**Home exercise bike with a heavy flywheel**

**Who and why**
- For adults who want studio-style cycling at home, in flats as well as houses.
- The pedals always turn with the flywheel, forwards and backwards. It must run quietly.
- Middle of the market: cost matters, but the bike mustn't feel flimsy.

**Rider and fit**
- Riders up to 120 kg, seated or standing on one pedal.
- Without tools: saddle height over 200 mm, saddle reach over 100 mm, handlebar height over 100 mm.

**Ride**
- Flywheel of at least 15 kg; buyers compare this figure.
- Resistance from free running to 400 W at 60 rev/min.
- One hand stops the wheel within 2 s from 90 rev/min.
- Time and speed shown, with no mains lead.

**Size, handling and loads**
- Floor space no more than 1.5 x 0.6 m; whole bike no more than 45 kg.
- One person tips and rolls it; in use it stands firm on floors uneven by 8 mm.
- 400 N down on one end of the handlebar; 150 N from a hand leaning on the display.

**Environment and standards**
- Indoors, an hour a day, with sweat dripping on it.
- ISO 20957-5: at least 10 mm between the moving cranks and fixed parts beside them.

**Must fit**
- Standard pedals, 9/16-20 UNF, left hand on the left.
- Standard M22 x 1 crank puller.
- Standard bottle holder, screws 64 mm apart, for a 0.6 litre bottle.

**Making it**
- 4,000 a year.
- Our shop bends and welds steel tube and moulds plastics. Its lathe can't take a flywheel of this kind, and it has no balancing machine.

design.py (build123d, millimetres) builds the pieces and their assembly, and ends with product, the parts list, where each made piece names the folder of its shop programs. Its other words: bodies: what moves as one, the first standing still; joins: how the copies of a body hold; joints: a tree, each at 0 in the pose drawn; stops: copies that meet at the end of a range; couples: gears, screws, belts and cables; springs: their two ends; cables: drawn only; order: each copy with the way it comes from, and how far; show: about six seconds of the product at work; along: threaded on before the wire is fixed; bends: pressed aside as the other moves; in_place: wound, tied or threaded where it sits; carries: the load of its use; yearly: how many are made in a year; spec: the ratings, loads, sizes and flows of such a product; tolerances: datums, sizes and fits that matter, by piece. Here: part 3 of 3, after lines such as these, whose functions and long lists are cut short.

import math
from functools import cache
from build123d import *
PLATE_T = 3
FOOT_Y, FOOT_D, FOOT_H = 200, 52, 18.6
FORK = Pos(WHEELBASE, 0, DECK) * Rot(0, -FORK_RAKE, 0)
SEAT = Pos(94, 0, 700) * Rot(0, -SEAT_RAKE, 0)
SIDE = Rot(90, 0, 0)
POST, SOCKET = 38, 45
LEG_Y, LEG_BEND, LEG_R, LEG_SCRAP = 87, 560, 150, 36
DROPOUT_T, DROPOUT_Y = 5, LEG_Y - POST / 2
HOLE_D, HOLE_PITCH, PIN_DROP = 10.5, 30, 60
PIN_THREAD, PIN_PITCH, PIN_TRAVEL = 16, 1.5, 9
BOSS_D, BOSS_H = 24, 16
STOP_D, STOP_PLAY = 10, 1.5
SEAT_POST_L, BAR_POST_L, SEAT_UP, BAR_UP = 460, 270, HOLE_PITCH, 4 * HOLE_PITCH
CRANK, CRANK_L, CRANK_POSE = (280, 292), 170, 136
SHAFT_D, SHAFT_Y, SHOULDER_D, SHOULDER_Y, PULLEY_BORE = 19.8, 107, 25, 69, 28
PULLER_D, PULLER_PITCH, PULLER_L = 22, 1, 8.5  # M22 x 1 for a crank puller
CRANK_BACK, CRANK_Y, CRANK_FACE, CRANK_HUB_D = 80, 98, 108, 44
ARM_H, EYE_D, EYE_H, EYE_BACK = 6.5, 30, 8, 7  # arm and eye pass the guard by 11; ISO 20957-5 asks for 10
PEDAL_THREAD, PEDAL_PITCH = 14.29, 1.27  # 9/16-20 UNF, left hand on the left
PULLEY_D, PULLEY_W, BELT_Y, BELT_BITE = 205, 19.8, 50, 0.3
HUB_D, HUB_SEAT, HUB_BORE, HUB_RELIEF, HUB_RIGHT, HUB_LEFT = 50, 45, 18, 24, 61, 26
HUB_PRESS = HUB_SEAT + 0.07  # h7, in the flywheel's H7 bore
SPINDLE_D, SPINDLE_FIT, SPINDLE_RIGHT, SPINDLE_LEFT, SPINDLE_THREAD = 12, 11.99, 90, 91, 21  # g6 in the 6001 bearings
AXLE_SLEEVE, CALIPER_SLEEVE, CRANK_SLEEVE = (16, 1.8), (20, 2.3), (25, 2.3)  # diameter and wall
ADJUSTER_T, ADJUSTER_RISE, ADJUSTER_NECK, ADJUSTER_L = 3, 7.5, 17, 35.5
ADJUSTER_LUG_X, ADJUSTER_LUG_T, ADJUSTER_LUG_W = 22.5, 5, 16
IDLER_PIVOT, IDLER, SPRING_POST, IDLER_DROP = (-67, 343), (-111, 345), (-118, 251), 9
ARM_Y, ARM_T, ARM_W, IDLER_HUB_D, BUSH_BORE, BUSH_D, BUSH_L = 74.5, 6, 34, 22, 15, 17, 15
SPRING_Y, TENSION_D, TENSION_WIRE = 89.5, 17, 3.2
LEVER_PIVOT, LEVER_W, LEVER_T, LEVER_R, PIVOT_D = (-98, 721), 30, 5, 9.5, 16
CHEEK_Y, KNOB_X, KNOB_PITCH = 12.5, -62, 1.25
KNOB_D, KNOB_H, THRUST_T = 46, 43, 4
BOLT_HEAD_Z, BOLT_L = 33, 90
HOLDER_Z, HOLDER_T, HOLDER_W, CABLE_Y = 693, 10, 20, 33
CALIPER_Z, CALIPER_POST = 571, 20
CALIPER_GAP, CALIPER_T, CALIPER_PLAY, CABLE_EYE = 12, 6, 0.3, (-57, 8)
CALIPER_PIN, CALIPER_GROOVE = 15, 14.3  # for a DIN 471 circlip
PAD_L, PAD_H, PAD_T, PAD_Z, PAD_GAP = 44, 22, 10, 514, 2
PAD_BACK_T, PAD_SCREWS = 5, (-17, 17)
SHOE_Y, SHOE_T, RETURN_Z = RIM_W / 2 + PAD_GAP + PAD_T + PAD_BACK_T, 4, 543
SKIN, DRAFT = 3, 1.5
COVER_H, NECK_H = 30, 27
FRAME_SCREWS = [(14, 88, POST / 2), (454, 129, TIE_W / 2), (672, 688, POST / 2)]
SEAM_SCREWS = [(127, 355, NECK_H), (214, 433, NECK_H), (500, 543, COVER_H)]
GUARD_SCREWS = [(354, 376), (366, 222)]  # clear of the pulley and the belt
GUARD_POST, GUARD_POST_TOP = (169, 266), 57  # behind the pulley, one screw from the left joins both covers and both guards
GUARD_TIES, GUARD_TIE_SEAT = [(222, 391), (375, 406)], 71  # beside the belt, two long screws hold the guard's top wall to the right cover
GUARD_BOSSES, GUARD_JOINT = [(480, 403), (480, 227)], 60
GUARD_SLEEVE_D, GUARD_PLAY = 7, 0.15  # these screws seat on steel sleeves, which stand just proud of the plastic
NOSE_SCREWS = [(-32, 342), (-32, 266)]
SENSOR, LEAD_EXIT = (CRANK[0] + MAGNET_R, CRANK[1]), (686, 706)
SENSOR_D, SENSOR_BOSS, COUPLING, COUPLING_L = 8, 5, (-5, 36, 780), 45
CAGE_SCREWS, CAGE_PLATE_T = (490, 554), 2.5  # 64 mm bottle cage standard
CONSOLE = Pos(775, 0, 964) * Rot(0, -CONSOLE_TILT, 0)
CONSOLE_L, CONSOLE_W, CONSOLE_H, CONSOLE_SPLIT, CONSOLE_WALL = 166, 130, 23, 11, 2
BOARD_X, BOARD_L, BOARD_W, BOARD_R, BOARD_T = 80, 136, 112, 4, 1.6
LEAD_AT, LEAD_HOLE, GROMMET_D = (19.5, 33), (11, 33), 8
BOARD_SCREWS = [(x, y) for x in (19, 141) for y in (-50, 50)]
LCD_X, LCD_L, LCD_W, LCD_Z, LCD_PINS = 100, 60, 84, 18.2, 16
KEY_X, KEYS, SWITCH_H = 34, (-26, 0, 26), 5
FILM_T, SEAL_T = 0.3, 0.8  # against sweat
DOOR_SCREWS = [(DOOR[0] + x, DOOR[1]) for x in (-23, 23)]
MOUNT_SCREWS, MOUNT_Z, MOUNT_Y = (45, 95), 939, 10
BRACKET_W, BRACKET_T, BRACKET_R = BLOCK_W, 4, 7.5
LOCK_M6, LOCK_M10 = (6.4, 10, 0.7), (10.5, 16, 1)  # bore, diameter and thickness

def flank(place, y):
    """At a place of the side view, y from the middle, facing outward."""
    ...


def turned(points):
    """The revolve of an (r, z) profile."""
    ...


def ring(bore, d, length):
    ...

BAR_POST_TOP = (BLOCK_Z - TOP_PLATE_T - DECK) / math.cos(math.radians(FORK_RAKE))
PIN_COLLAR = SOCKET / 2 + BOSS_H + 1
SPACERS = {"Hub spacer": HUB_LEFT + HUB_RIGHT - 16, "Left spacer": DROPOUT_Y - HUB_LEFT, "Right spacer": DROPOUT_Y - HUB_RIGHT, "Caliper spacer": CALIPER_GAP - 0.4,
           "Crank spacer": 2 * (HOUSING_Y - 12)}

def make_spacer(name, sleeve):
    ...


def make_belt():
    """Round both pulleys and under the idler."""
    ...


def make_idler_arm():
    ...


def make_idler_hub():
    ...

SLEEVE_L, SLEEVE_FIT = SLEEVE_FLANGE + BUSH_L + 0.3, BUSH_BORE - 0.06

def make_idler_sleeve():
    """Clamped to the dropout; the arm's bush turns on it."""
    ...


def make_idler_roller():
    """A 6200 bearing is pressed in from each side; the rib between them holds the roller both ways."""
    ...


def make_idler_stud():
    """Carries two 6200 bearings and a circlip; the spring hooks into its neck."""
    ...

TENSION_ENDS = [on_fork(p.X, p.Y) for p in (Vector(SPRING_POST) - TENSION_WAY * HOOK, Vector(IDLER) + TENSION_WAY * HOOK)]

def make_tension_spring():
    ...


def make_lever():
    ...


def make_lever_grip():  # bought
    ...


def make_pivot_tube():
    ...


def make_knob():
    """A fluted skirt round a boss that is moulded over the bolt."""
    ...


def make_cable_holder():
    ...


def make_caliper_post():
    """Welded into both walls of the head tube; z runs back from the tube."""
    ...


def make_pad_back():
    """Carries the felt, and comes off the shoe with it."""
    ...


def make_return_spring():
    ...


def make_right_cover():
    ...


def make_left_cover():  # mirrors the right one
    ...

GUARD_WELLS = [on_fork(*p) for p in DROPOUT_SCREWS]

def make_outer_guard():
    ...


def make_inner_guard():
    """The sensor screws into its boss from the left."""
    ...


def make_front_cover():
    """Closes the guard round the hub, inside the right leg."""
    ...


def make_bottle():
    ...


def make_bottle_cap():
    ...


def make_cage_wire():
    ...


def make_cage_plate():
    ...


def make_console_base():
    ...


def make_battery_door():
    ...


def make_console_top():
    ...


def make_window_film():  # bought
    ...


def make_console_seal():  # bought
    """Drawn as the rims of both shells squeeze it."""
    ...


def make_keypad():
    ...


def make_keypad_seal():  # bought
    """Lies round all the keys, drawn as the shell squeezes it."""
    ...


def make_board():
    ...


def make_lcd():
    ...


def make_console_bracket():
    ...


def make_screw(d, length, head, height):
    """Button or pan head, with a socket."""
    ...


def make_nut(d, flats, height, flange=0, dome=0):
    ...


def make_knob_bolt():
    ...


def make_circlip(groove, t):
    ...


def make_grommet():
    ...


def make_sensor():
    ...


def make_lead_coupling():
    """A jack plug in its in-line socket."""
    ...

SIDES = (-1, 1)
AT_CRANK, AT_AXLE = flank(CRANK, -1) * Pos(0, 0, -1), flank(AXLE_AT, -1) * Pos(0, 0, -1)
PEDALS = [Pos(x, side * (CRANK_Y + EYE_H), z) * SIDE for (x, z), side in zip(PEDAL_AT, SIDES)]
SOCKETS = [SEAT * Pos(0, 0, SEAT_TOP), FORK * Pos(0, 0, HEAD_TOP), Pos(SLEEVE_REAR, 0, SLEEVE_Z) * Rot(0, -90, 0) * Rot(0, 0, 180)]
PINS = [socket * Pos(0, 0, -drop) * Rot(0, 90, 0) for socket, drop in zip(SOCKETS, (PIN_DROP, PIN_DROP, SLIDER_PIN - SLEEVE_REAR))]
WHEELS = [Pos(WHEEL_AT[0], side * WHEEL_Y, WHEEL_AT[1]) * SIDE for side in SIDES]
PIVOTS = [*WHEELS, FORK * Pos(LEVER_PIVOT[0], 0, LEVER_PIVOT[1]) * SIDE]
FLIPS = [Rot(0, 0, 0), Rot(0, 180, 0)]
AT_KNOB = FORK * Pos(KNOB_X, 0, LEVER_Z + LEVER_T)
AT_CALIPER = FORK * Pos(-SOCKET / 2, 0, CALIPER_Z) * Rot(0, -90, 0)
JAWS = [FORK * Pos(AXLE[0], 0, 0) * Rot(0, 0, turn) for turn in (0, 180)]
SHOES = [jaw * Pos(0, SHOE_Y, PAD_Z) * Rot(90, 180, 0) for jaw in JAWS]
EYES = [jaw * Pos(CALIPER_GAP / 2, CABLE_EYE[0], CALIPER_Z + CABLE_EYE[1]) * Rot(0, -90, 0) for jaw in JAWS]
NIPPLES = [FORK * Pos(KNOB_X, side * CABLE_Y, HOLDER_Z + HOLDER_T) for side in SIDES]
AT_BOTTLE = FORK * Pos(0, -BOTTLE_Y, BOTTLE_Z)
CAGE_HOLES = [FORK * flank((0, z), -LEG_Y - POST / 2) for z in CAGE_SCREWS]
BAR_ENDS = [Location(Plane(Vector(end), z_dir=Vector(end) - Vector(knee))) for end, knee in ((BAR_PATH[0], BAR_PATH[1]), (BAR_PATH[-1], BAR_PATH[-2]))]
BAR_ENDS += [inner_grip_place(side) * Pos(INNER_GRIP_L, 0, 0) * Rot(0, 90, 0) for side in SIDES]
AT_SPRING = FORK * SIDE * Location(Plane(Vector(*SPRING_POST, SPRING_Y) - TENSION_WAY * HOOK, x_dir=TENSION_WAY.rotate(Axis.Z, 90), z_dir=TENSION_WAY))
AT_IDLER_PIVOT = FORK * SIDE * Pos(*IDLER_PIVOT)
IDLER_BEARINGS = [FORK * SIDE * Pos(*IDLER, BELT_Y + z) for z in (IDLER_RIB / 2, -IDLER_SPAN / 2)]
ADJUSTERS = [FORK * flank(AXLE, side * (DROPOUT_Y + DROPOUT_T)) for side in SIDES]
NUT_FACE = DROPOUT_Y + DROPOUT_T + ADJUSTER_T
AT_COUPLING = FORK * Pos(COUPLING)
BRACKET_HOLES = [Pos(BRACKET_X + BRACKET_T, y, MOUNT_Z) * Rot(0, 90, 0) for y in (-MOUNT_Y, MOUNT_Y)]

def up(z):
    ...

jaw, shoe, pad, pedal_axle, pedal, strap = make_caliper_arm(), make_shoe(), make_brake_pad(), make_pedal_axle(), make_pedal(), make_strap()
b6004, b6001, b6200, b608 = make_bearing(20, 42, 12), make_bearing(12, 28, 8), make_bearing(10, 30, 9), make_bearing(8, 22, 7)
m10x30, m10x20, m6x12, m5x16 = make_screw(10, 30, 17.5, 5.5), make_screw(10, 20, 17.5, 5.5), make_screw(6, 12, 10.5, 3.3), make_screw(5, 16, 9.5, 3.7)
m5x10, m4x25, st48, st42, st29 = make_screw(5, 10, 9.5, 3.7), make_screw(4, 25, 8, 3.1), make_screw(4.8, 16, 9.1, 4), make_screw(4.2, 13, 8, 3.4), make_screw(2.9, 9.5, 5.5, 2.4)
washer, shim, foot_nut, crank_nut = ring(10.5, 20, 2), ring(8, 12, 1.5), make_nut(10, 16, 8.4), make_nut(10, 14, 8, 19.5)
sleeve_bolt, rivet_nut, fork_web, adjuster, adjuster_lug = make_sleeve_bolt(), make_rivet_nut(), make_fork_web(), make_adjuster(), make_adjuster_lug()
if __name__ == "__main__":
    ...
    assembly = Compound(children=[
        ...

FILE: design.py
        *[at * Pos(ADJUSTER_LUG_X + ADJUSTER_LUG_T, 0, ADJUSTER_RISE) * Rot(0, 90, 0) * make_nut(6, 10, 5.2) for at in ADJUSTERS],  # Adjuster nut
        AT_AXLE * up(NUT_FACE) * make_nut(12, 18, 12, 26),  # Spindle nut-1
        AT_AXLE * FLIPS[1] * up(NUT_FACE) * ring(13, 24, 2.5),  # Spindle washer-1
        AT_AXLE * FLIPS[1] * up(NUT_FACE + 2.5) * make_nut(12, 18, 9.6, dome=24),  # Cap nut-1

        SIDE * make_belt(),  # Belt-1
        FORK * SIDE * up(ARM_Y) * make_idler_arm(),  # Idler arm-1
        FORK * SIDE * Pos(*IDLER) * make_idler_stud(),  # Idler stud-1
        *[at * b6200[0] for at in IDLER_BEARINGS],  # Idler inner
        *[at * b6200[1] for at in IDLER_BEARINGS],  # Idler outer
        IDLER_BEARINGS[1] * up(-1.05) * make_circlip(9.6, 1),  # Idler circlip-1
        FORK * SIDE * Pos(*IDLER, BELT_Y) * make_idler_roller(),  # Idler roller-1
        AT_IDLER_PIVOT * up(ARM_Y) * make_idler_hub(),  # Idler hub-1
        AT_IDLER_PIVOT * up(ARM_Y) * ring(BUSH_BORE, BUSH_D, BUSH_L),  # Idler bush-1
        AT_IDLER_PIVOT * up(DROPOUT_Y + DROPOUT_T) * make_idler_sleeve(),  # Idler sleeve-1
        AT_IDLER_PIVOT * up(DROPOUT_Y + DROPOUT_T + SLEEVE_L) * washer,  # Idler washer-1
        AT_IDLER_PIVOT * up(DROPOUT_Y + DROPOUT_T + SLEEVE_L + 2) * m10x30,  # Idler pivot-1
        AT_IDLER_PIVOT * up(DROPOUT_Y) * FLIPS[1] * make_nut(10, 16, 5),  # Idler nut-1
        FORK * SIDE * Pos(*SPRING_POST, DROPOUT_Y + 0.6 + 25) * make_screw(8, 25, 14, 4.4),  # Spring post-1
        FORK * SIDE * Pos(*SPRING_POST, DROPOUT_Y + DROPOUT_T) * make_nut(8, 13, 6.8),  # Spring post nut-1
        AT_SPRING * make_tension_spring(),  # Tension spring-1
        FORK * make_lever(),  # Lever-1
        FORK * make_lever_grip(),  # Lever grip-1
        PIVOTS[2] * up(0.3 - CHEEK_Y) * make_pivot_tube(),  # Pivot tube-1
        AT_KNOB * ring(10.5, 25, THRUST_T),  # Thrust washer-1
        AT_KNOB * up(THRUST_T) * make_knob_bolt(),  # Knob bolt-1
        AT_KNOB * up(THRUST_T) * make_knob(),  # Knob-1
        FORK * Pos(KNOB_X, 0, HOLDER_Z) * make_cable_holder(),  # Cable holder-1
        FORK * Pos(KNOB_X, 0, HOLDER_Z) * FLIPS[1] * make_nut(10, 16, 10),  # Stop nut-1
        AT_CALIPER * make_caliper_post(),  # Caliper post-1
        *[at * Pos(CALIPER_GAP / 2, 0, CALIPER_Z) * Location(Plane.YZ) * jaw for at in JAWS],  # Caliper arm
        JAWS[0] * Pos(0.2 - CALIPER_GAP / 2, 0, CALIPER_Z) * Rot(0, 90, 0) * make_spacer("Caliper spacer", CALIPER_SLEEVE),  # Caliper spacer-1
        JAWS[1] * Pos(CALIPER_GAP / 2 + CALIPER_T + CALIPER_PLAY + 0.05, 0, CALIPER_Z) * Rot(0, 90, 0) * make_circlip(CALIPER_GROOVE, 1),  # Caliper circlip-1
        *[at * turned([(0, 0), (3, 0), (3, 5, 1.5), (0, 5)]) for at in NIPPLES],  # Cable nipple
        *[at * ring(5.3, 10, 1) for at in EYES],  # Pinch washer
        *[at * up(1) * make_screw(5, 16, 9.5, 2.75) for at in EYES],  # Pinch screw
        *[at * up(-CALIPER_T) * FLIPS[1] * make_nut(5, 8, 6.2) for at in EYES],  # Pinch nut
        *[at * shoe for at in SHOES],  # Shoe
        *[at * up(-PAD_BACK_T) * make_pad_back() for at in SHOES],  # Pad back
        *[at * up(-PAD_BACK_T - PAD_T) * pad for at in SHOES],  # Brake pad
        *[at * Pos(x, 0, SHOE_T) * make_screw(4, 8, 8, 3.1) for at in SHOES for x in PAD_SCREWS],  # Pad screw
        *[at * Pos(0, RETURN_Z - PAD_Z, SHOE_T) * m4x25 for at in SHOES],  # Spring peg
        SHOES[0] * Pos(0, RETURN_Z - PAD_Z, -2 * SHOE_Y) * make_return_spring(),  # Return spring-1
        SIDE * make_right_cover(),  # Right cover-1
        SIDE * make_left_cover(),  # Left cover-1
        *[flank((x, z), side * (y + SKIN)) * st48 for side in SIDES for x, z, y in FRAME_SCREWS],  # Cover screw
        *[flank(p, -SKIN) * st48 for p in SEAM_SCREWS],  # Seam screw

        SIDE * make_inner_guard(),  # Inner guard-1
        *[flank(p, -COVER_H - SKIN) * make_screw(4.8, 13, 9.1, 4) for p in GUARD_SCREWS],  # Inner guard screw

        SIDE * Pos(*SENSOR, COVER_H) * make_sensor(),  # Sensor-1
        SIDE * Pos(*SENSOR, COVER_H - SENSOR_BOSS) * FLIPS[1] * make_nut(8, 13, 4),  # Sensor nut-1
        AT_COUPLING * make_lead_coupling(),  # Lead coupling-1
        *[at * make_grommet() for at in (flank(LEAD_EXIT, COVER_H) * FLIPS[1], CONSOLE * Pos(*LEAD_HOLE))],  # Grommet
        SIDE * make_outer_guard(),  # Outer guard-1
        *[SIDE * Pos(*p, GUARD_JOINT - SKIN) * FLIPS[1] * st48 for p in GUARD_BOSSES],  # Guard screw
        flank(GUARD_POST, SKIN) * make_screw(4.8, 70, 9.1, 4),  # Rear guard screw-1
        *[flank(p, -DROPOUT_Y - DROPOUT_T) * ring(5.3, GUARD_SLEEVE_D, SKIN) for p in GUARD_WELLS],  # Guard sleeve
        *[flank(p, -DROPOUT_Y - DROPOUT_T - SKIN) * m5x10 for p in GUARD_WELLS],  # Dropout screw
        *[flank(p, -GUARD_TIE_SEAT) * make_screw(4.8, 50, 9.1, 4) for p in GUARD_TIES],  # Top guard screw
        SIDE * make_front_cover(),  # Front cover-1
        *[FORK * flank(p, -DROPOUT_Y - DROPOUT_T) * st48 for p in NOSE_SCREWS],  # Front cover screw
        *[at * rivet_nut for at in CAGE_HOLES],  # Rivet nut
        FORK * flank((0, sum(CAGE_SCREWS) / 2), -LEG_Y - POST / 2 - 1) * make_cage_plate(),  # Cage plate-1
        *[at * up(1 + CAGE_PLATE_T) * m5x16 for at in CAGE_HOLES],  # Cage screw
        AT_BOTTLE * make_cage_wire(),  # Cage wire-1
        AT_BOTTLE * make_bottle(),  # Bottle-1
        AT_BOTTLE * make_bottle_cap(),  # Bottle cap-1
        make_console_bracket(),  # Console bracket-1
        *[at * ring(*LOCK_M6) for at in BRACKET_HOLES],  # Bracket lock washer
        *[at * up(LOCK_M6[2]) * m6x12 for at in BRACKET_HOLES],  # Bracket screw
        CONSOLE * make_console_base(),  # Console base-1
        *[CONSOLE * Pos(x, 0, -BRACKET_T) * FLIPS[1] * st42 for x in MOUNT_SCREWS],  # Mount screw
        CONSOLE * Pos(BOARD_X, 0, CONSOLE_SPLIT) * make_board(),  # Board-1
        CONSOLE * make_lcd(),  # Display-1
        CONSOLE * Pos(KEY_X, 0, CONSOLE_SPLIT + BOARD_T) * make_keypad(),  # Keypad-1
        CONSOLE * Pos(KEY_X, 0, CONSOLE_H - CONSOLE_WALL - SEAL_T) * make_keypad_seal(),  # Keypad seal-1
        CONSOLE * make_console_top(),  # Console top-1
        CONSOLE * Pos(LCD_X, 0, CONSOLE_H - 0.5) * make_window_film(),  # Window film-1
        CONSOLE * Pos(CONSOLE_L / 2, 0, CONSOLE_SPLIT - SEAL_T) * make_console_seal(),  # Console seal-1
        *[CONSOLE * Pos(*p, CONSOLE_SPLIT - 2) * FLIPS[1] * st29 for p in BOARD_SCREWS],  # Console screw
        *[CONSOLE * Pos(*p, CONSOLE_WALL) * FLIPS[1] * turned([(1.5, -4), (2, -4), (2, 0), (1.5, 0)]) for p in DOOR_SCREWS],  # Door insert
        CONSOLE * make_battery_door(),  # Battery door-1
        *[CONSOLE * Pos(*p) * FLIPS[1] * make_screw(3, 6, 5.6, 2.4) for p in DOOR_SCREWS],  # Door screw
    ])


def copies(name, *numbers):
    return [f"{name}-{n}" for n in numbers]


def each(*names):
    return [f"{name}-1" for name in names]


def point(place):
    return list(place.position)


def way(place, sign=1):
    return list(place.z_axis.direction * sign)


def put(names, direction, travel=150, **more):
    return {"put": [names] if isinstance(names, str) else names, "from": direction, "travel": travel, **more}


def group(name, first, *steps):
    return {"group": name, "steps": [{"put": [first]}, *steps]}


def made(material, finish, *names, **more):
    return {name: {"folder": name.lower().replace(" ", "_"), "material": material, "finish": finish, **more} for name in names}


def thread(male, d, pitch, start, end):
    return {"male": male, "d": d, "pitch": pitch, "from": start, "to": end}


def axial(male, d, pitch, start, end):
    return thread(male, d, pitch, [0, 0, start], [0, 0, end])


def unit(name, material, finish, grams, *threads):
    return {"bought": name, "material": material, "finish": finish, "grams": grams, **({"threads": list(threads)} if threads else {})}


def hinge(name, on, at, axis, **more):
    return {"name": name, "type": "hinge", "on": on, "moves": name, "at": point(at), "axis": axis, **more}


def slide(name, on, at, axis, travel, **more):
    return {"name": name, "type": "slide", "on": on, "moves": name, "at": point(at), "axis": axis, "range": travel, **more}


def joined(kind, *pairs):
    return [[a, b, kind] for a, b in pairs]


STEEL, PAINT, BLACK, RED = "mild steel S235", "#2b2d30 paint", "black plastic", "#b3261e plastic"
RIGHT, LEFT, ABOVE, BELOW, AHEAD, BEHIND = [0, -1, 0], [0, 1, 0], [0, 0, 1], [0, 0, -1], [1, 0, 0], [-1, 0, 0]
FORK_UP, FORK_DOWN, FORK_AHEAD, FORK_BEHIND = way(FORK), way(FORK, -1), way(PINS[1]), way(PINS[1], -1)
POP_PIN, SADDLE_UNIT, BOTTLE_UNIT = "pop pin M16x1.5, pin 10, sprung, with knob", "bicycle saddle with rails and clamp for a 22 stem", "drink bottle 600 ml with loop cap"
PEDAL_UNITS = {side: f"{side.lower()} pedal 9/16-20 with toe cage and strap" for side in ("Right", "Left")}
CLOSE, PAD_FORCE = PAD_GAP + 0.25 * PAD_T, 160  # the travel of the holder and of the pads, and their force in N with the felt squeezed by a quarter
PRESS, JAW_RATIO = math.degrees(CLOSE / (KNOB_X - LEVER_PIVOT[0])), math.degrees(-1 / CABLE_EYE[0])
SEAT_DOWN, BAR_DOWN = -274.4, CALIPER_Z + CALIPER_POST / 2 - BAR_POST_TOP + BAR_POST_L
RIDER = 1180  # 120 kg


def base_steps(first, *welded):
    """Inserts, then caps and feet."""
    two = (first, first + 1)
    return [put(copies("Thread insert", *two, first + 4, first + 5), BELOW, 40), *welded,
            put(f"Base cap-{first}", RIGHT, 30), put(f"Base cap-{first + 1}", LEFT, 30),
            *[step for n in two for step in (group(f"foot {n}", f"Foot-{n}", put(f"Foot nut-{n}", ABOVE, 50)), put(f"@foot {n}", BELOW, 60))]]


def pivot_steps(n):
    return [put(f"Sleeve bolt-{n}", LEFT, 40), put(f"Pivot lock washer-{n}", RIGHT, 20), put(f"Pivot screw-{n}", RIGHT, 20)]


def wheel_steps(n):
    a, b = 2 * n - 1, 2 * n
    return [group(f"wheel {n}", f"Wheel-{n}", put(f"Tyre-{n}", RIGHT, 30), put([f"Wheel bearing inner-{a}", f"Wheel bearing outer-{a}"], RIGHT, 20), put(f"Wheel spacer-{n}", LEFT, 30),
                  put([f"Wheel bearing inner-{b}", f"Wheel bearing outer-{b}"], LEFT, 20)),
            put(f"@wheel {n}", AHEAD, 80), put(copies("Wheel shim", a, b), AHEAD, 80), *pivot_steps(n)]


def liner_steps(n):
    return [put(f"Liner-{k}", way(SOCKETS[n - 1]), 110) for k in (2 * n - 1, 2 * n)]


def pin_step(n):
    return put([f"Pop pin body-{n}", f"Pop pin knob-{n}"], way(PINS[n - 1]), 40)


def jaw_group(n):
    return group(f"jaw {n}", f"Caliper arm-{n}", put(f"Shoe-{n}", way(SHOES[n - 1], -1), 60))


def pad_steps(n):
    """A pad slides in beside the flywheel, and is changed the same way."""
    return [group(f"pad {n}", f"Pad back-{n}", put(f"Brake pad-{n}", way(SHOES[n - 1], -1), 30)), put(f"@pad {n}", FORK_AHEAD, 120),
            put(copies("Pad screw", 2 * n - 1, 2 * n), way(SHOES[n - 1]), 15)]


def adjuster_steps(n):
    """The stud goes through its lug from behind, and the nut on from ahead."""
    return [{"put": [f"{name}-{n}"], "path": [list(Vector(FORK_AHEAD) * x), list(Vector(way(ADJUSTERS[n - 1])) * 50)]} for name, x in (("Adjuster", -14), ("Adjuster nut", 8.2))]


product = {
    "name": "Indoor exercise bike",
    "yearly": 4000,
    "pieces": {
        **made(STEEL, PAINT, "Rear base", "Front base", "Wheel fork", "Rear plate", "Front plate", "Rear arch", "Front arch", "Tie tube", "Seat tube", "Head tube",
               "Right leg", "Left leg", "Crank housing", "Left dropout", "Collar", "Pivot tube", "Caliper post", "Cage wire", "Cage plate",
               "Right dropout", "Bar block", "Inner grip", "Fork web", "Adjuster lug"),
        **made("cold-heading steel C10C", PAINT, "Thread insert"),
        **made(STEEL, "chrome", "Seat post", "Sleeve", "Slider", "Slider nose", "Slider stop", "Bar post", "Top plate"),
        **made("structural steel S355", "chrome", "Stem"),
        **made("structural steel S355", PAINT, "Gusset", "Cheek", "Lever", "Handlebar", "Console bracket"),
        **made("structural steel S355", "zinc steel", "Caliper arm"),
        **made(STEEL, PAINT, "Pin boss", threads=[axial(False, PIN_THREAD, PIN_PITCH, 0, BOSS_H)]),
        **made(STEEL, "chrome", "Sleeve boss", threads=[axial(False, PIN_THREAD, PIN_PITCH, 0, BOSS_H)]),
        **made(STEEL, "zinc steel", "Flange", "Idler arm", "Idler stud", "Idler hub", "Shoe", "Pad back", *SPACERS),
        **made(STEEL, "zinc steel", "Cable holder", threads=[axial(False, 10, KNOB_PITCH, 0, HOLDER_T)]),
        **made("alloy steel 42CrMo4", "zinc steel", "Crank shaft", threads=[axial(True, 10, 1.25, side * CRANK_Y, side * SHAFT_Y) for side in SIDES]),
        **made("steel C45", "blackened steel", "Hub", "Idler sleeve"),
        **made("steel C45", "zinc steel", "Spindle", threads=[axial(True, SPINDLE_D, 1, end, end - math.copysign(SPINDLE_THREAD, end)) for end in (SPINDLE_RIGHT, -SPINDLE_LEFT)]),
        **made("alloy steel 42CrMo4", "black paint", "Right crank", "Left crank", threads=[
            thread(False, PEDAL_THREAD, PEDAL_PITCH, [CRANK_L, 0, EYE_H], [CRANK_L, 0, -EYE_BACK]),  # left hand in the left crank and on its pedal
            axial(False, PULLER_D, PULLER_PITCH, CRANK_FACE - CRANK_Y, CRANK_FACE - CRANK_Y - PULLER_L)]),
        **made("cast iron", "#9a9da1 paint", "Flywheel"),  # the rim is chromed and not painted
        **made("aluminium A380", "aluminium", "Pulley"),
        **made("aluminium 6061-T6", "aluminium", "Idler roller"),
        **made("spring steel", "blackened steel", "Tension spring", "Return spring"),
        **made("ABS", RED, "Right cover", "Left cover"),
        **made("ABS", BLACK, "Outer guard", "Inner guard", "Front cover", "Console base", "Console top", "Battery door", "Knob", "Badge"),
        **made("PA6", BLACK, "Liner"),
        **made("PP-GF30", BLACK, "Wheel"),
        **made("rubber EPDM", "black rubber", "Tyre", "Base cap", "Crank cap", "Bar plug"),
        **made("foam", "black foam", "Bar cover"),
        **made("silicone", "grey rubber", "Keypad"),
        **made("felt", "grey felt", "Brake pad"),
        **made("FR4", "green", "Board"),
        # The base, bar and pad screws and the spring pegs come with a locking patch on their threads
        # Against the rider's sweat, the button heads and the brake's screws are coated; the bar's screws, in whose counterbores it collects, are stainless
        "Bar screw": {"bought": "ISO7380 M10x30", "finish": "stainless steel"},
        "Bar washer": {"bought": "ISO7089 M10", "finish": "stainless steel"},
        **{name: {"bought": standard, "finish": "zinc flake steel"} for standard, names in {
            "ISO7380 M10x30": ["Base screw", "Idler pivot"], "ISO7380 M10x20": ["Pulley screw"], "ISO7380 M8x25": ["Spring post"], "ISO7380 M6x12": ["Pivot screw", "Bracket screw"],
            "ISO7380 M5x16": ["Pinch screw"], "ISO7045 M4x25": ["Spring peg"], "ISO7045 M4x8": ["Pad screw"]}.items() for name in names},
        **{name: {"bought": standard} for standard, names in {
            "ISO7045 M5x16": ["Cage screw"], "ISO7045 M5x10": ["Dropout screw"], "ISO7045 M3x6": ["Door screw"],
            "TAPPING 4.8x16": ["Cover screw", "Seam screw", "Guard screw", "Front cover screw"], "TAPPING 4.8x13": ["Inner guard screw"], "TAPPING 4.8x70": ["Rear guard screw"], "TAPPING 4.8x50": ["Top guard screw"],
            "TAPPING 4.2x13": ["Mount screw"], "TAPPING 2.9x9.5": ["Console screw"], "ISO7089 M10": ["Base washer", "Idler washer"], "ISO7089 M12": ["Spindle washer"],
            "ISO4032 M10": ["Foot nut"], "ISO4032 M6": ["Adjuster nut"], "DIN1587 M12x1": ["Cap nut"], "MAGNET 10x3": ["Magnet"],
            "INSERT M3x4": ["Door insert"], "ISO4035 M10": ["Idler nut"],
            "ISO4032 M8": ["Spring post nut"], "ISO4035 M8": ["Sensor nut"], "ISO7040 M5": ["Pinch nut"], "ISO7089 M5": ["Pinch washer"],
            "BEARING 608": ["Wheel bearing inner", "Wheel bearing outer"], "BEARING 6200": ["Idler inner", "Idler outer"]}.items() for name in names},
        **{f"Crank bearing {half}": unit("BEARING 6004-2RS, ball bearing 20 x 42 x 12 with two rubber seals", "bearing steel 100Cr6", "steel", grams) for half, grams in (("inner", 22), ("outer", 47))},
        **{f"Hub bearing {half}": unit("BEARING 6001-2RS, ball bearing 12 x 28 x 8 with two rubber seals", "bearing steel 100Cr6", "steel", grams) for half, grams in (("inner", 6), ("outer", 16))},
        **{f"{name} lock washer": unit("ribbed lock washer M6, DIN 9250, 6.4 x 10 x 0.7", "spring steel", "zinc flake steel", 0.25) for name in ("Pivot", "Bracket")},
        "Pulley lock washer": unit("ribbed lock washer M10, DIN 9250, 10.5 x 16 x 1", "spring steel", "zinc flake steel", 0.9),
        "Guard sleeve": unit("spacer sleeve 5.3 x 7 x 3", "steel", "zinc steel", 0.4),
        "Foot": unit("levelling foot M10 x 35, base 52, 150 kg", "steel stud in PVC", BLACK, 70, axial(True, 10, 1.5, FOOT_H, FOOT_H + 35)),
        "Wheel shim": unit("shim ring 8 x 12 x 1.5", "steel", "zinc steel", 1),
        "Wheel spacer": unit("spacer sleeve 8 x 12 x 8", "steel", "zinc steel", 4),
        "Idler bush": unit("wrapped composite bush 15 x 17 x 15", "mild steel strip with sintered bronze and PTFE lining", "tin-plated steel", 5.7),
        "Adjuster": unit("cranked chain adjuster for a 12 mm axle, M6 stud", "steel", "zinc steel", 16, thread(True, 6, 1, [ADJUSTER_NECK, 0, ADJUSTER_RISE], [ADJUSTER_L, 0, ADJUSTER_RISE])),
        "Lever grip": unit("push-on flat handle grip for 30 x 5 bar, 95 long", "rubber", "black rubber", 16),
        "Thrust washer": unit("thick washer DIN 7349 10.5 x 25 x 4", "steel", "zinc steel", 13),
        "Sleeve bolt": unit("sleeve bolt 8 x 31, M6 inside", "steel", "zinc steel", 11, axial(False, 6, 1, -12, -2 * CHEEK_Y - 2 * PLATE_T)),
        "Knob bolt": unit("hexagon screw M10 x 1.25 x 90, ISO 8676", "steel", "zinc steel", 64, axial(True, 10, KNOB_PITCH, 0, BOLT_HEAD_Z - BOLT_L)),  # threaded on into the knob
        "Stop nut": unit("nylon-insert lock nut M10 x 1.25", "steel", "zinc steel", 11, axial(False, 10, KNOB_PITCH, 0, 10)),
        "Crank nut": unit("serrated crank nut M10 x 1.25, 14 across flats", "steel", "zinc steel", 8, axial(False, 10, 1.25, 0, 8)),
        "Spindle nut": unit("serrated flange nut M12 x 1", "steel", "zinc steel", 20, axial(False, 12, 1, 0, 12)),
        "Rivet nut": unit("blind rivet nut M5, flat head, sheet 0.5-3, steel", "steel", "zinc steel", 2, axial(False, 5, 0.8, -6.5, -12)),
        "Crank circlip": unit("shaft circlip DIN 471 20 x 1.2", "spring steel", "blackened steel", 1.3),
        "Caliper circlip": unit("shaft circlip DIN 471 15 x 1", "spring steel", "blackened steel", 0.7),
        "Idler circlip": unit("shaft circlip DIN 471 10 x 1", "spring steel", "blackened steel", 0.3),
        "Head plug": unit("ribbed square tube plug 45 x 45 x 1.5", "PP", BLACK, 6),
        "Slider plug": unit("ribbed square tube plug 38 x 38 x 1.5", "PP", BLACK, 5),
        "Cable nipple": unit("brake cable 1.5 x 150, with a swaged nipple 6 x 5", "steel", "zinc steel", 1.2),
        "Grommet": unit("slit rubber grommet for an 8 mm hole, 2.5 lead, 3 mm panel", "rubber", "black rubber", 0.4),
        "Pop pin body": unit(POP_PIN, "steel", "zinc steel", 30, axial(True, PIN_THREAD, PIN_PITCH, POST / 2, PIN_COLLAR)),
        "Pop pin knob": unit(POP_PIN, "steel pin with a plastic knob", BLACK, 45),
        "Saddle": unit(SADDLE_UNIT, "PP shell, padded and covered", BLACK, 450),
        "Saddle clamp": unit(SADDLE_UNIT, "steel", "blackened steel", 260),
        **{f"{side} pedal axle": unit(name, "steel", "blackened steel", 85, axial(True, PEDAL_THREAD, PEDAL_PITCH, -13 * sign, 0))
           for (side, name), sign in zip(PEDAL_UNITS.items(), (1, -1))},
        **{f"{side} pedal": unit(name, "PP", BLACK, 190) for side, name in PEDAL_UNITS.items()},
        **{f"{side} strap": unit(name, "webbing", "dark grey fabric", 20) for side, name in PEDAL_UNITS.items()},
        "Belt": unit("ribbed belt 5PK1345", "rubber EPDM", "black rubber", 130),
        "Bottle": unit(BOTTLE_UNIT, "aluminium", "aluminium", 100),
        "Bottle cap": unit(BOTTLE_UNIT, "PP", BLACK, 15),
        "Sensor": unit("reed sensor M8 x 19, 0.1 A, with a 1 m lead", "PA6", BLACK, 2, axial(True, SENSOR_D, 1.25, -12, 7)),  # weighed without its lead
        "Lead coupling": unit("in-line jack plug and socket 3.5 mm, 2-pole, the socket on a 0.2 m lead with a JST PH plug", "PVC", BLACK, 4),
        "Display": unit("segment LCD glass 84 x 62, 16 pins, 3 V", "glass", "grey glass", 32),
        "Window film": unit("clear self-adhesive polycarbonate film 72 x 96 x 0.3, glue round the edge only", "polycarbonate", "grey glass", 2.5),
        "Console seal": unit("self-adhesive ring of closed-cell foam, 1.2 thick, squeezed to 0.8", "foam", "black foam", 0.2),
        "Keypad seal": unit("self-adhesive ring of closed-cell foam 81 x 23, 1.2 thick, squeezed to 0.8", "foam", "black foam", 0.1),
    },
    "bodies": {
        "frame": [],
        "crank": [*each("Crank shaft", "Crank spacer", "Crank circlip", "Flange", "Pulley", "Magnet", "Right crank", "Left crank", "Right pedal axle", "Left pedal axle"),
                  *copies("Pulley lock washer", 1, 2, 3, 4), *copies("Pulley screw", 1, 2, 3, 4), *[c for name in ("Crank bearing inner", "Crank nut", "Crank cap") for c in copies(name, 1, 2)]],
        "right pedal": each("Right pedal", "Right strap"),
        "left pedal": each("Left pedal", "Left strap"),
        "flywheel": [*each("Flywheel", "Hub"), *copies("Hub bearing outer", 1, 2)],
        "tensioner": [*each("Idler arm", "Idler stud", "Idler hub", "Idler bush", "Idler circlip"), *copies("Idler inner", 1, 2)],
        "idler": ["Idler roller-1", *copies("Idler outer", 1, 2)],
        "right wheel": ["Wheel-1", "Tyre-1", *copies("Wheel bearing outer", 1, 2)],
        "left wheel": ["Wheel-2", "Tyre-2", *copies("Wheel bearing outer", 3, 4)],
        "seat height": [*each("Seat post", "Sleeve", "Sleeve boss"), "Pop pin body-3", *copies("Liner", 5, 6)],
        "seat reach": each("Slider", "Slider nose", "Slider stop", "Slider plug", "Stem", "Saddle", "Saddle clamp"),
        "bar height": [*each("Bar post", "Top plate", "Bar block", "Handlebar", "Bar cover", "Console bracket", "Console base", "Console top", "Board", "Display", "Keypad",
                             "Battery door", "Lead coupling", "Window film", "Console seal", "Keypad seal"),
                       *[c for name in ("Bar washer", "Bar screw", "Inner grip", "Bracket lock washer", "Bracket screw", "Mount screw", "Door insert", "Door screw") for c in copies(name, 1, 2)],
                       *copies("Bar plug", 1, 2, 3, 4), *copies("Console screw", 1, 2, 3, 4), "Grommet-2"],
        "seat pin": ["Pop pin knob-1"], "bar pin": ["Pop pin knob-2"], "slider pin": ["Pop pin knob-3"],
        "lever": each("Lever", "Lever grip", "Pivot tube", "Thrust washer"),
        "knob": each("Knob", "Knob bolt", "Stop nut"),
        "holder": ["Cable holder-1", *copies("Cable nipple", 1, 2)],
        **{jaw: [f"{name}-{n}" for name in ("Caliper arm", "Shoe", "Pad back", "Brake pad", "Spring peg", "Pinch screw", "Pinch washer", "Pinch nut")] + copies("Pad screw", 2 * n - 1, 2 * n)
           for n, jaw in ((1, "left jaw"), (2, "right jaw"))},
    },

    "joins": [
        # MIG welds
        *joined("weld", *[(f"Thread insert-{n}", "Rear base-1") for n in (1, 2, 5, 6)], *[(f"Thread insert-{n}", "Front base-1") for n in (3, 4, 7, 8)],
                *[(f"Wheel fork-{n}", "Front base-1") for n in (1, 2)],
                *[each(*pair) for pair in (
                    ("Rear arch", "Rear plate"), ("Tie tube", "Rear arch"), ("Tie tube", "Front plate"), ("Seat tube", "Tie tube"), ("Rear arch", "Seat tube"),
                    ("Front arch", "Seat tube"), ("Front arch", "Head tube"), ("Right leg", "Head tube"), ("Left leg", "Head tube"), ("Right leg", "Front plate"),
                    ("Left leg", "Front plate"), ("Right dropout", "Right leg"), ("Left dropout", "Left leg"), ("Seat post", "Sleeve"), ("Slider", "Slider nose"),
                    ("Slider nose", "Stem"), ("Bar post", "Top plate"), ("Handlebar", "Bar block"), ("Lever", "Pivot tube"), ("Flange", "Crank shaft"),
                    ("Idler stud", "Idler arm"), ("Idler hub", "Idler arm"), ("Cage wire", "Cage plate"), ("Caliper post", "Head tube"), ("Slider stop", "Slider"), ("Sleeve boss", "Sleeve"))],
                *[(f"Gusset-{n}", tube) for n in (1, 2) for tube in each("Seat tube", "Front arch", "Tie tube", "Crank housing")],
                *[pair for n in (1, 2) for pair in ((f"Cheek-{n}", "Head tube-1"), (f"Inner grip-{n}", "Handlebar-1"), (f"Shoe-{n}", f"Caliper arm-{n}"))],
                *[pair for n, side in ((1, "Right"), (2, "Left")) for pair in (
                    (f"Fork web-{n}", "Head tube-1"), (f"Fork web-{n}", f"{side} leg-1"), (f"Adjuster lug-{n}", f"{side} dropout-1"))],
                *zip(copies("Collar", 1, 2), each("Seat tube", "Head tube")), *zip(copies("Pin boss", 1, 2), each("Seat tube", "Head tube"))),
        # The tyres and the lever's grip are stretched on, the caps and plugs grip with barbs, and the nuts draw the cranks onto their tapers
        *joined("press", *zip(copies("Base cap", 1, 2, 3, 4), each("Rear base", "Rear base", "Front base", "Front base")),
                *zip(copies("Bar plug", 1, 2, 3, 4), ["Handlebar-1", "Handlebar-1", *copies("Inner grip", 1, 2)]),
                *zip(copies("Crank cap", 1, 2), each("Right crank", "Left crank")), *zip(copies("Wheel bearing outer", 1, 2, 3, 4), copies("Wheel", 1, 1, 2, 2)),
                *[pair for n in (1, 2) for pair in ((f"Idler outer-{n}", "Idler roller-1"), (f"Crank bearing inner-{n}", "Crank shaft-1"), (f"Door insert-{n}", "Console base-1"),
                                                    (f"Hub bearing outer-{n}", "Hub-1"), (f"Tyre-{n}", f"Wheel-{n}"))],
                *[each(*pair) for pair in (("Hub", "Flywheel"), ("Head plug", "Head tube"), ("Slider plug", "Slider"), ("Right crank", "Crank shaft"), ("Left crank", "Crank shaft"),
                                           ("Idler bush", "Idler hub"), ("Lever grip", "Lever"))]),
        *joined("crimp", *[(f"Rivet nut-{n}", "Right leg-1") for n in (1, 2)]),  # upset behind the wall with a riveting tool

        *joined("snap", each("Crank circlip", "Crank shaft"), each("Idler circlip", "Idler stud"), each("Caliper circlip", "Caliper post"),
                *zip(copies("Grommet", 1, 2), each("Left cover", "Console base")),
                *zip(copies("Liner", 1, 2, 3, 4, 5, 6), each("Seat tube", "Seat tube", "Head tube", "Head tube", "Sleeve", "Sleeve"))),
        *joined("glue", *[(f"Brake pad-{n}", f"Pad back-{n}") for n in (1, 2)], each("Magnet", "Pulley"), each("Badge", "Head tube"),
                each("Window film", "Console top"), each("Console seal", "Console base"), each("Keypad seal", "Console top")),
        *joined("overmould", each("Bar cover", "Handlebar"), each("Knob", "Knob bolt")),
        *joined("clamp", each("Saddle clamp", "Stem")),
        *joined("solder", each("Display", "Board")),
        *joined("rests", each("Bottle", "Cage wire")),
    ],
    "joints": [
        # The feet screw out by 10 and are locked by their nuts, the spindle slides in its slots until its nuts clamp it, and the saddle tilts in its clamp; these are no joints here
        # The pedals swing freely, and the rider's feet keep them level
        hinge("crank", "frame", AT_CRANK, LEFT),
        hinge("right pedal", "crank", PEDALS[0], LEFT, holds_by="hand"),
        hinge("left pedal", "crank", PEDALS[1], LEFT, holds_by="hand"),
        hinge("flywheel", "frame", AT_AXLE, LEFT),
        # The adjusters are drawn up until the belt lifts the idler to its upper stop, and half a turn more; its spring follows the belt as that stretches under load
        hinge("tensioner", "frame", AT_IDLER_PIVOT * up(ARM_Y), LEFT, range=[-IDLER_DROP, 0]),
        hinge("idler", "tensioner", FORK * SIDE * Pos(*IDLER, BELT_Y), LEFT),
        hinge("right wheel", "frame", WHEELS[0], LEFT),
        hinge("left wheel", "frame", WHEELS[1], LEFT),
        # A spring inside each pop pin seats it; it is slackened by a turn before it is pulled, and screwed down on its post afterwards
        # The posts and the slider run on past their last holes, where these ranges end and the stop lines show, until they come out
        slide("seat pin", "frame", PINS[0], way(PINS[0]), [0, PIN_TRAVEL], holds_by=["Pop pin body-1", "Pop pin knob-1"]),
        slide("bar pin", "frame", PINS[1], way(PINS[1]), [0, PIN_TRAVEL], holds_by=["Pop pin body-2", "Pop pin knob-2"]),
        slide("seat height", "frame", SOCKETS[0], way(SEAT), [SEAT_DOWN, SEAT_UP], after={"seat pin": PIN_TRAVEL}, comes_out=True, holds_by=["Pop pin knob-1", "Seat post-1"]),
        slide("bar height", "frame", SOCKETS[1], FORK_UP, [BAR_DOWN, BAR_UP], after={"bar pin": PIN_TRAVEL}, comes_out=True, holds_by=["Pop pin knob-2", "Bar post-1"]),
        slide("slider pin", "seat height", PINS[2], BELOW, [0, PIN_TRAVEL], holds_by=["Pop pin body-3", "Pop pin knob-3"]),
        slide("seat reach", "seat height", SOCKETS[2], AHEAD, [-STOP_PLAY, 4 * HOLE_PITCH], after={"slider pin": PIN_TRAVEL}, comes_out=True, holds_by=["Pop pin knob-3", "Slider-1"]),
        # The return spring pulls the lever back to its stop through the cables, and loads the knob's self-locking thread
        hinge("lever", "frame", PIVOTS[2], RIGHT, range=[0, PRESS], holds_by="hand"),
        hinge("knob", "lever", AT_KNOB, FORK_DOWN, range=[0, 360 * CLOSE / KNOB_PITCH], holds_by=["Knob bolt-1", "Cable holder-1"]),
        slide("holder", "lever", FORK * Pos(KNOB_X, 0, HOLDER_Z), FORK_UP, [0, CLOSE]),
        hinge("left jaw", "frame", AT_CALIPER, FORK_BEHIND, range=[0, CLOSE * JAW_RATIO]),
        hinge("right jaw", "frame", AT_CALIPER, FORK_AHEAD, range=[0, CLOSE * JAW_RATIO]),
    ],
    "stops": [
        {"joint": "seat reach", "at": -STOP_PLAY, "between": each("Slider stop", "Sleeve")},
        {"joint": "bar height", "at": BAR_DOWN, "between": each("Bar post", "Caliper post")},
        {"joint": "lever", "at": 0, "between": each("Lever", "Cheek")},
        *[{"joint": "tensioner", "at": angle, "between": each("Idler stud", "Right dropout")} for angle in (-IDLER_DROP, 0)],
    ],
    "couples": [
        {"follows": "flywheel", "drive": "crank", "between": ["Hub-1", "Pulley-1"], "belt": "Belt-1"},
        {"follows": "idler", "drive": "crank", "between": ["Idler roller-1", "Pulley-1"], "belt": "Belt-1", "crossed": True},  # it runs on the back of an open belt
        {"follows": "holder", "drive": "knob", "ratio": KNOB_PITCH / 360, "between": ["Cable holder-1", "Knob bolt-1"]},
        # Pressing the lever lifts knob and holder together, and shuts the jaws through the same cables to stop the flywheel; only the knob drives them here
        {"follows": "left jaw", "drive": "holder", "ratio": JAW_RATIO, "cable": True},
        {"follows": "right jaw", "drive": "holder", "ratio": JAW_RATIO, "cable": True},
    ],
    "bends": [["Belt-1", "Idler roller-1"]],
    "springs": [
        {"copy": "Tension spring-1", "from": ["frame", point(flank(TENSION_ENDS[0], -SPRING_Y))], "to": ["tensioner", point(flank(TENSION_ENDS[1], -SPRING_Y))]},
        {"copy": "Return spring-1", **{end: [jaw, point(at * Pos(0, RETURN_Z - PAD_Z, 0))] for end, jaw, at in zip(("to", "from"), ("left jaw", "right jaw"), SHOES)}},
    ],
    "cables": [
        *[{"d": 1.5, "finish": "steel", "through": [["holder", point(nipple), FORK_DOWN], ["holder", point(nipple * up(-HOLDER_T)), FORK_DOWN],
                                                    [jaw, point(eye * Pos(3.5, 3.3, 0.8)), FORK_DOWN]]}
          for jaw, nipple, eye in zip(("left jaw", "right jaw"), NIPPLES, EYES)],
        # The sensor's lead hangs in a loop behind the left leg, for the handlebar's travel, and plugs into the console's lead beside the post
        {"d": 2.5, "finish": "black rubber", "through": [
            ["frame", [SENSOR[0], 12 - COVER_H, SENSOR[1]], LEFT], ["frame", [365, 0, 400], ABOVE], ["frame", [440, 23, 530], [0.7, 0, 0.7]], ["frame", [664, 23, 698], [0.9, 0, 0.4]],
            ["frame", point(flank(LEAD_EXIT, COVER_H - 1)), LEFT], ["frame", point(FORK * Pos(-37, 43, 645)), FORK_DOWN], ["frame", point(FORK * Pos(-37, 56, 590)), LEFT],
            ["frame", point(FORK * Pos(-37, 68, 645)), FORK_UP], ["bar height", point(AT_COUPLING), FORK_UP]]},
        {"d": 2.5, "finish": "black rubber", "through": [
            ["bar height", point(AT_COUPLING * up(COUPLING_L)), FORK_UP], ["bar height", point(FORK * Pos(20, 33, 850)), [0.8, 0, 0.6]],
            ["bar height", point(CONSOLE * Pos(*LEAD_HOLE, SKIN)), way(CONSOLE)], ["bar height", point(CONSOLE * Pos(7, LEAD_AT[1], CONSOLE_SPLIT)), way(CONSOLE)],
            ["bar height", point(CONSOLE * Pos(LEAD_AT[0] - 5, LEAD_AT[1], CONSOLE_SPLIT + BOARD_T + 2.4)), way(CONSOLE * Rot(0, 90, 0))]]},
    ],
    "order": [
        # Each weldment is coated before anything is fitted to it; the knob and the bar cover are moulded in place, not put on
        {"put": ["Tie tube-1"]},
        *[put(name, LEFT, 250) for name in each("Front plate", "Rear arch", "Rear plate", "Seat tube", "Front arch", "Head tube", "Left leg", "Left dropout")],
        put("Right leg-1", RIGHT), put("Right dropout-1", RIGHT), put("Gusset-1", RIGHT), put("Gusset-2", LEFT), put("Crank housing-1", RIGHT),
        put(copies("Cheek", 1, 2), FORK_BEHIND, 60), put("Collar-1", way(SEAT), 40), put("Collar-2", FORK_UP, 40), put("Pin boss-1", way(PINS[0]), 30), put("Pin boss-2", FORK_AHEAD, 30),
        put("Caliper post-1", FORK_BEHIND, 60), put(copies("Fork web", 1, 2), FORK_AHEAD, 30), put("Adjuster lug-1", RIGHT, 40), put("Adjuster lug-2", LEFT, 40),
        put("Badge-1", FORK_AHEAD, 10), put(copies("Rivet nut", 1, 2), RIGHT, 20), *liner_steps(1), *liner_steps(2),
        put("Head plug-1", FORK_DOWN, 20),
        jaw_group(1), put("@jaw 1", FORK_BEHIND, 60), put("Caliper spacer-1", FORK_BEHIND, 40), jaw_group(2), put("@jaw 2", FORK_BEHIND, 60), put("Caliper circlip-1", FORK_BEHIND, 20),
        put("Return spring-1", FORK_DOWN, 70), put("Spring peg-1", LEFT, 28), put("Spring peg-2", RIGHT, 28),
        group("lever", "Lever-1", put("Pivot tube-1", FORK_DOWN, 30), {"put": ["Lever grip-1"], "along": "Lever-1"}), put("@lever", FORK_UP, 60), *pivot_steps(3),
        put("Thrust washer-1", FORK_UP, 30), put("Cable holder-1", RIGHT, 90), group("knob", "Knob bolt-1", put("Knob-1", FORK_UP, 50)), put("@knob", FORK_UP, 70),
        put("Stop nut-1", FORK_DOWN, 14), put(copies("Cable nipple", 1, 2), FORK_UP, 15),
        *[put(f"Pinch {name}-{n}", way(eye, sign), 25) for n, eye in enumerate(EYES, 1) for name, sign in (("washer", 1), ("screw", 1), ("nut", -1))],
        put("Right cover-1", RIGHT, 150), put(copies("Cover screw", 1, 2, 3), RIGHT, 50),
        {"put": ["Inner guard-1"], "path": [[0, -25, 0], [-100, 0, 0], [0, -150, 0]]}, put(copies("Inner guard screw", 1, 2), RIGHT, 20),
        # The sensor's lead is laid along the arch and its plug passed through the left cover, before that goes on
        group("sensor", "Sensor-1", put("Sensor nut-1", LEFT, 20)), put("@sensor", LEFT, 70),
        put("Left cover-1", LEFT, 150), put("Grommet-1", LEFT, 15), put(copies("Seam screw", 1, 2, 3), RIGHT, 50), put(copies("Cover screw", 4, 5, 6), LEFT, 40),
        # Both bearings are pressed on by their inner rings, the right one on the bench; their outer rings slide into the housing
        group("shaft", "Crank shaft-1", put("Flange-1", RIGHT, 60), put("Pulley-1", LEFT, 180), *[put(copies(f"Pulley {name}", 1, 2, 3, 4), RIGHT, 30) for name in ("lock washer", "screw")],
              put("Magnet-1", LEFT, 20), put(["Crank bearing inner-1", "Crank bearing outer-1"], LEFT, 160), put("Crank spacer-1", LEFT, 150)),
        put("@shaft", RIGHT, 180), put(["Crank bearing inner-2", "Crank bearing outer-2"], LEFT, 90), put("Crank circlip-1", LEFT, 80),
        group("roller", "Idler roller-1", *[put([f"Idler inner-{n}", f"Idler outer-{n}"], side, 30) for n, side in ((1, RIGHT), (2, LEFT))]),
        group("tensioner", "Idler arm-1", put("Idler stud-1", LEFT, 30), put("Idler hub-1", RIGHT, 20), put("Idler bush-1", RIGHT, 20), put("Idler sleeve-1", LEFT, 20),
              put("@roller", LEFT, 40), put("Idler circlip-1", LEFT, 10)),
        {"put": ["@tensioner"], "path": [list(Vector(FORK_BEHIND) * 60), [0, -100, 0]]}, put("Idler washer-1", RIGHT, 20), put("Idler pivot-1", RIGHT, 40),
        {"put": ["Idler nut-1"], "path": [[0, 8, 0], [0, 0, 70], [0, -100, 0]]},
        group("flywheel", "Flywheel-1", put("Hub-1", RIGHT, 60), put(["Hub bearing inner-1", "Hub bearing outer-1"], RIGHT, 20), put("Hub spacer-1", LEFT, 100),
              put(["Hub bearing inner-2", "Hub bearing outer-2"], LEFT, 20)),
        put("@flywheel", FORK_AHEAD, 400), {"put": ["Belt-1"], "in_place": "wound"},  # endless, and slipped over hub and pulley before the spindle goes in
        put(each("Left spacer", "Right spacer"), FORK_AHEAD, 120), *adjuster_steps(1), *adjuster_steps(2), put("Spindle-1", LEFT, 190),
        put("Spindle nut-1", RIGHT, 30), put("Spindle washer-1", LEFT, 30), put("Cap nut-1", LEFT, 30), *pad_steps(1), *pad_steps(2),
        put("Front cover-1", AHEAD, 150), put(copies("Front cover screw", 1, 2), RIGHT, 30),
        group("spring post", "Spring post-1", put("Spring post nut-1", LEFT, 20)), put("@spring post", RIGHT, 20), put("Tension spring-1", RIGHT, 40),
        put("Outer guard-1", RIGHT, 120), put(copies("Guard screw", 1, 2), LEFT, 50), put(copies("Guard sleeve", 1, 2), RIGHT, 50), put(copies("Dropout screw", 1, 2), RIGHT, 50),
        put(copies("Top guard screw", 1, 2), RIGHT, 60),
        put("Rear guard screw-1", LEFT, 110),
        *[step for n, (name, side) in enumerate((("Right", RIGHT), ("Left", LEFT)), 1) for step in (
            put(f"{name} crank-1", side, 40), put(f"Crank nut-{n}", side, 30), put(f"Crank cap-{n}", side, 20),
            put(each(f"{name} pedal axle", f"{name} pedal", f"{name} strap"), side, 30))],
        group("rear base", "Rear base-1", *base_steps(1)), put("@rear base", BELOW, 60),
        group("front base", "Front base-1", *base_steps(3, put(copies("Wheel fork", 1, 2), AHEAD, 30)), *wheel_steps(1), *wheel_steps(2)), put("@front base", BELOW, 80),
        put(copies("Base washer", 1, 2, 3, 4), ABOVE, 20), put(copies("Base screw", 1, 2, 3, 4), ABOVE, 40),
        group("cage", "Cage plate-1", put("Cage wire-1", RIGHT, 30)), put("@cage", RIGHT, 30), put(copies("Cage screw", 1, 2), RIGHT, 25),
        put(each("Bottle", "Bottle cap"), FORK_UP, 110),
        group("seat post", "Seat post-1", put("Sleeve-1", ABOVE, 30), put("Sleeve boss-1", BELOW, 20), *liner_steps(3)), put("@seat post", way(SEAT), 200), pin_step(1),
        group("slider", "Slider-1", put("Slider nose-1", AHEAD, 30), put("Stem-1", AHEAD, 30), put("Slider stop-1", ABOVE, 10), put("Slider plug-1", BEHIND, 20)), put("@slider", AHEAD, 320), pin_step(3),
        put(each("Saddle", "Saddle clamp"), ABOVE, 50),
        group("bar post", "Bar post-1", put("Top plate-1", ABOVE, 20)), put("@bar post", FORK_UP, 220), pin_step(2),
        group("handlebar", "Handlebar-1", put("Bar block-1", BELOW, 30), *[put(f"Inner grip-{n}", way(BAR_ENDS[n + 1]), 20) for n in (1, 2)],
              put("Bar cover-1", ABOVE, 50), *[put(f"Bar plug-{n}", way(at), 20) for n, at in enumerate(BAR_ENDS, 1)]),
        put("@handlebar", ABOVE, 60), put(copies("Bar washer", 1, 2), ABOVE, 30), put(copies("Bar screw", 1, 2), ABOVE, 50),
        put("Console bracket-1", AHEAD, 30), put(copies("Bracket lock washer", 1, 2), AHEAD, 20), put(copies("Bracket screw", 1, 2), AHEAD, 20),
        group("console base", "Console base-1", put(copies("Door insert", 1, 2), way(CONSOLE, -1), 15), put("Console seal-1", way(CONSOLE), 15)),
        group("console", "Board-1", put("Display-1", way(CONSOLE), 20), put("Keypad-1", way(CONSOLE), 20), group("console top", "Console top-1", put("Keypad seal-1", way(CONSOLE, -1), 15), put("Window film-1", way(CONSOLE), 10)), put("@console top", way(CONSOLE), 30),
              put("@console base", way(CONSOLE, -1), 30), put("Grommet-2", way(CONSOLE, -1), 15), put(copies("Console screw", 1, 2, 3, 4), way(CONSOLE, -1), 30)),
        put("@console", way(CONSOLE), 40), put(copies("Mount screw", 1, 2), way(CONSOLE, -1), 25),
        put("Battery door-1", way(CONSOLE, -1), 15), put(copies("Door screw", 1, 2), way(CONSOLE, -1), 15), put("Lead coupling-1", LEFT, 40),
    ],
    "show": [
        {"move": {"crank": 720, "right pedal": -720, "left pedal": -720}, "seconds": 3, "steady": True},
        {"move": {"knob": 1080, "crank": 1080, "right pedal": -1080, "left pedal": -1080}, "seconds": 2, "steady": True},
        {"move": {"seat pin": PIN_TRAVEL}, "seconds": 0.3}, {"move": {"seat height": -3 * HOLE_PITCH}, "seconds": 0.8}, {"move": {"seat pin": 0}, "seconds": 0.3},
    ],
    # The press seat alone drives the flywheel
    "tolerances": {"Hub": {"features": [{"at": [HUB_PRESS / 2, 0, 0], "size": "h7"}]}},
    "carries": [{"on": ["Saddle-1"], "newtons": RIDER}],
    "spec": {
        "size": [1330, 530, 1175], "grams": 48300, "volts": 3,
        "mates": [["Right crank-1", "9/16-20"], ["Left crank-1", "9/16-20"], ["Right crank-1", "M22x1"], ["Left crank-1", "M22x1"]],
        "loads": [{"on": "Right pedal-1", "newtons": RIDER, "way": BELOW}, {"on": "Handlebar-1", "newtons": 400, "way": BELOW}, {"joint": "lever", "newtons": 250},
                  {"joint": "crank", "newton_metres": 200}],
        "work": [{"drive": "crank", "by": "foot", "out": "flywheel", "travel": 360 * PULLEY_D / HUB_D},
                 {"drive": "knob", "by": "finger", "out": "left jaw", "travel": CLOSE * JAW_RATIO, "newtons": PAD_FORCE * (CALIPER_Z - PAD_Z)}],
    },
}
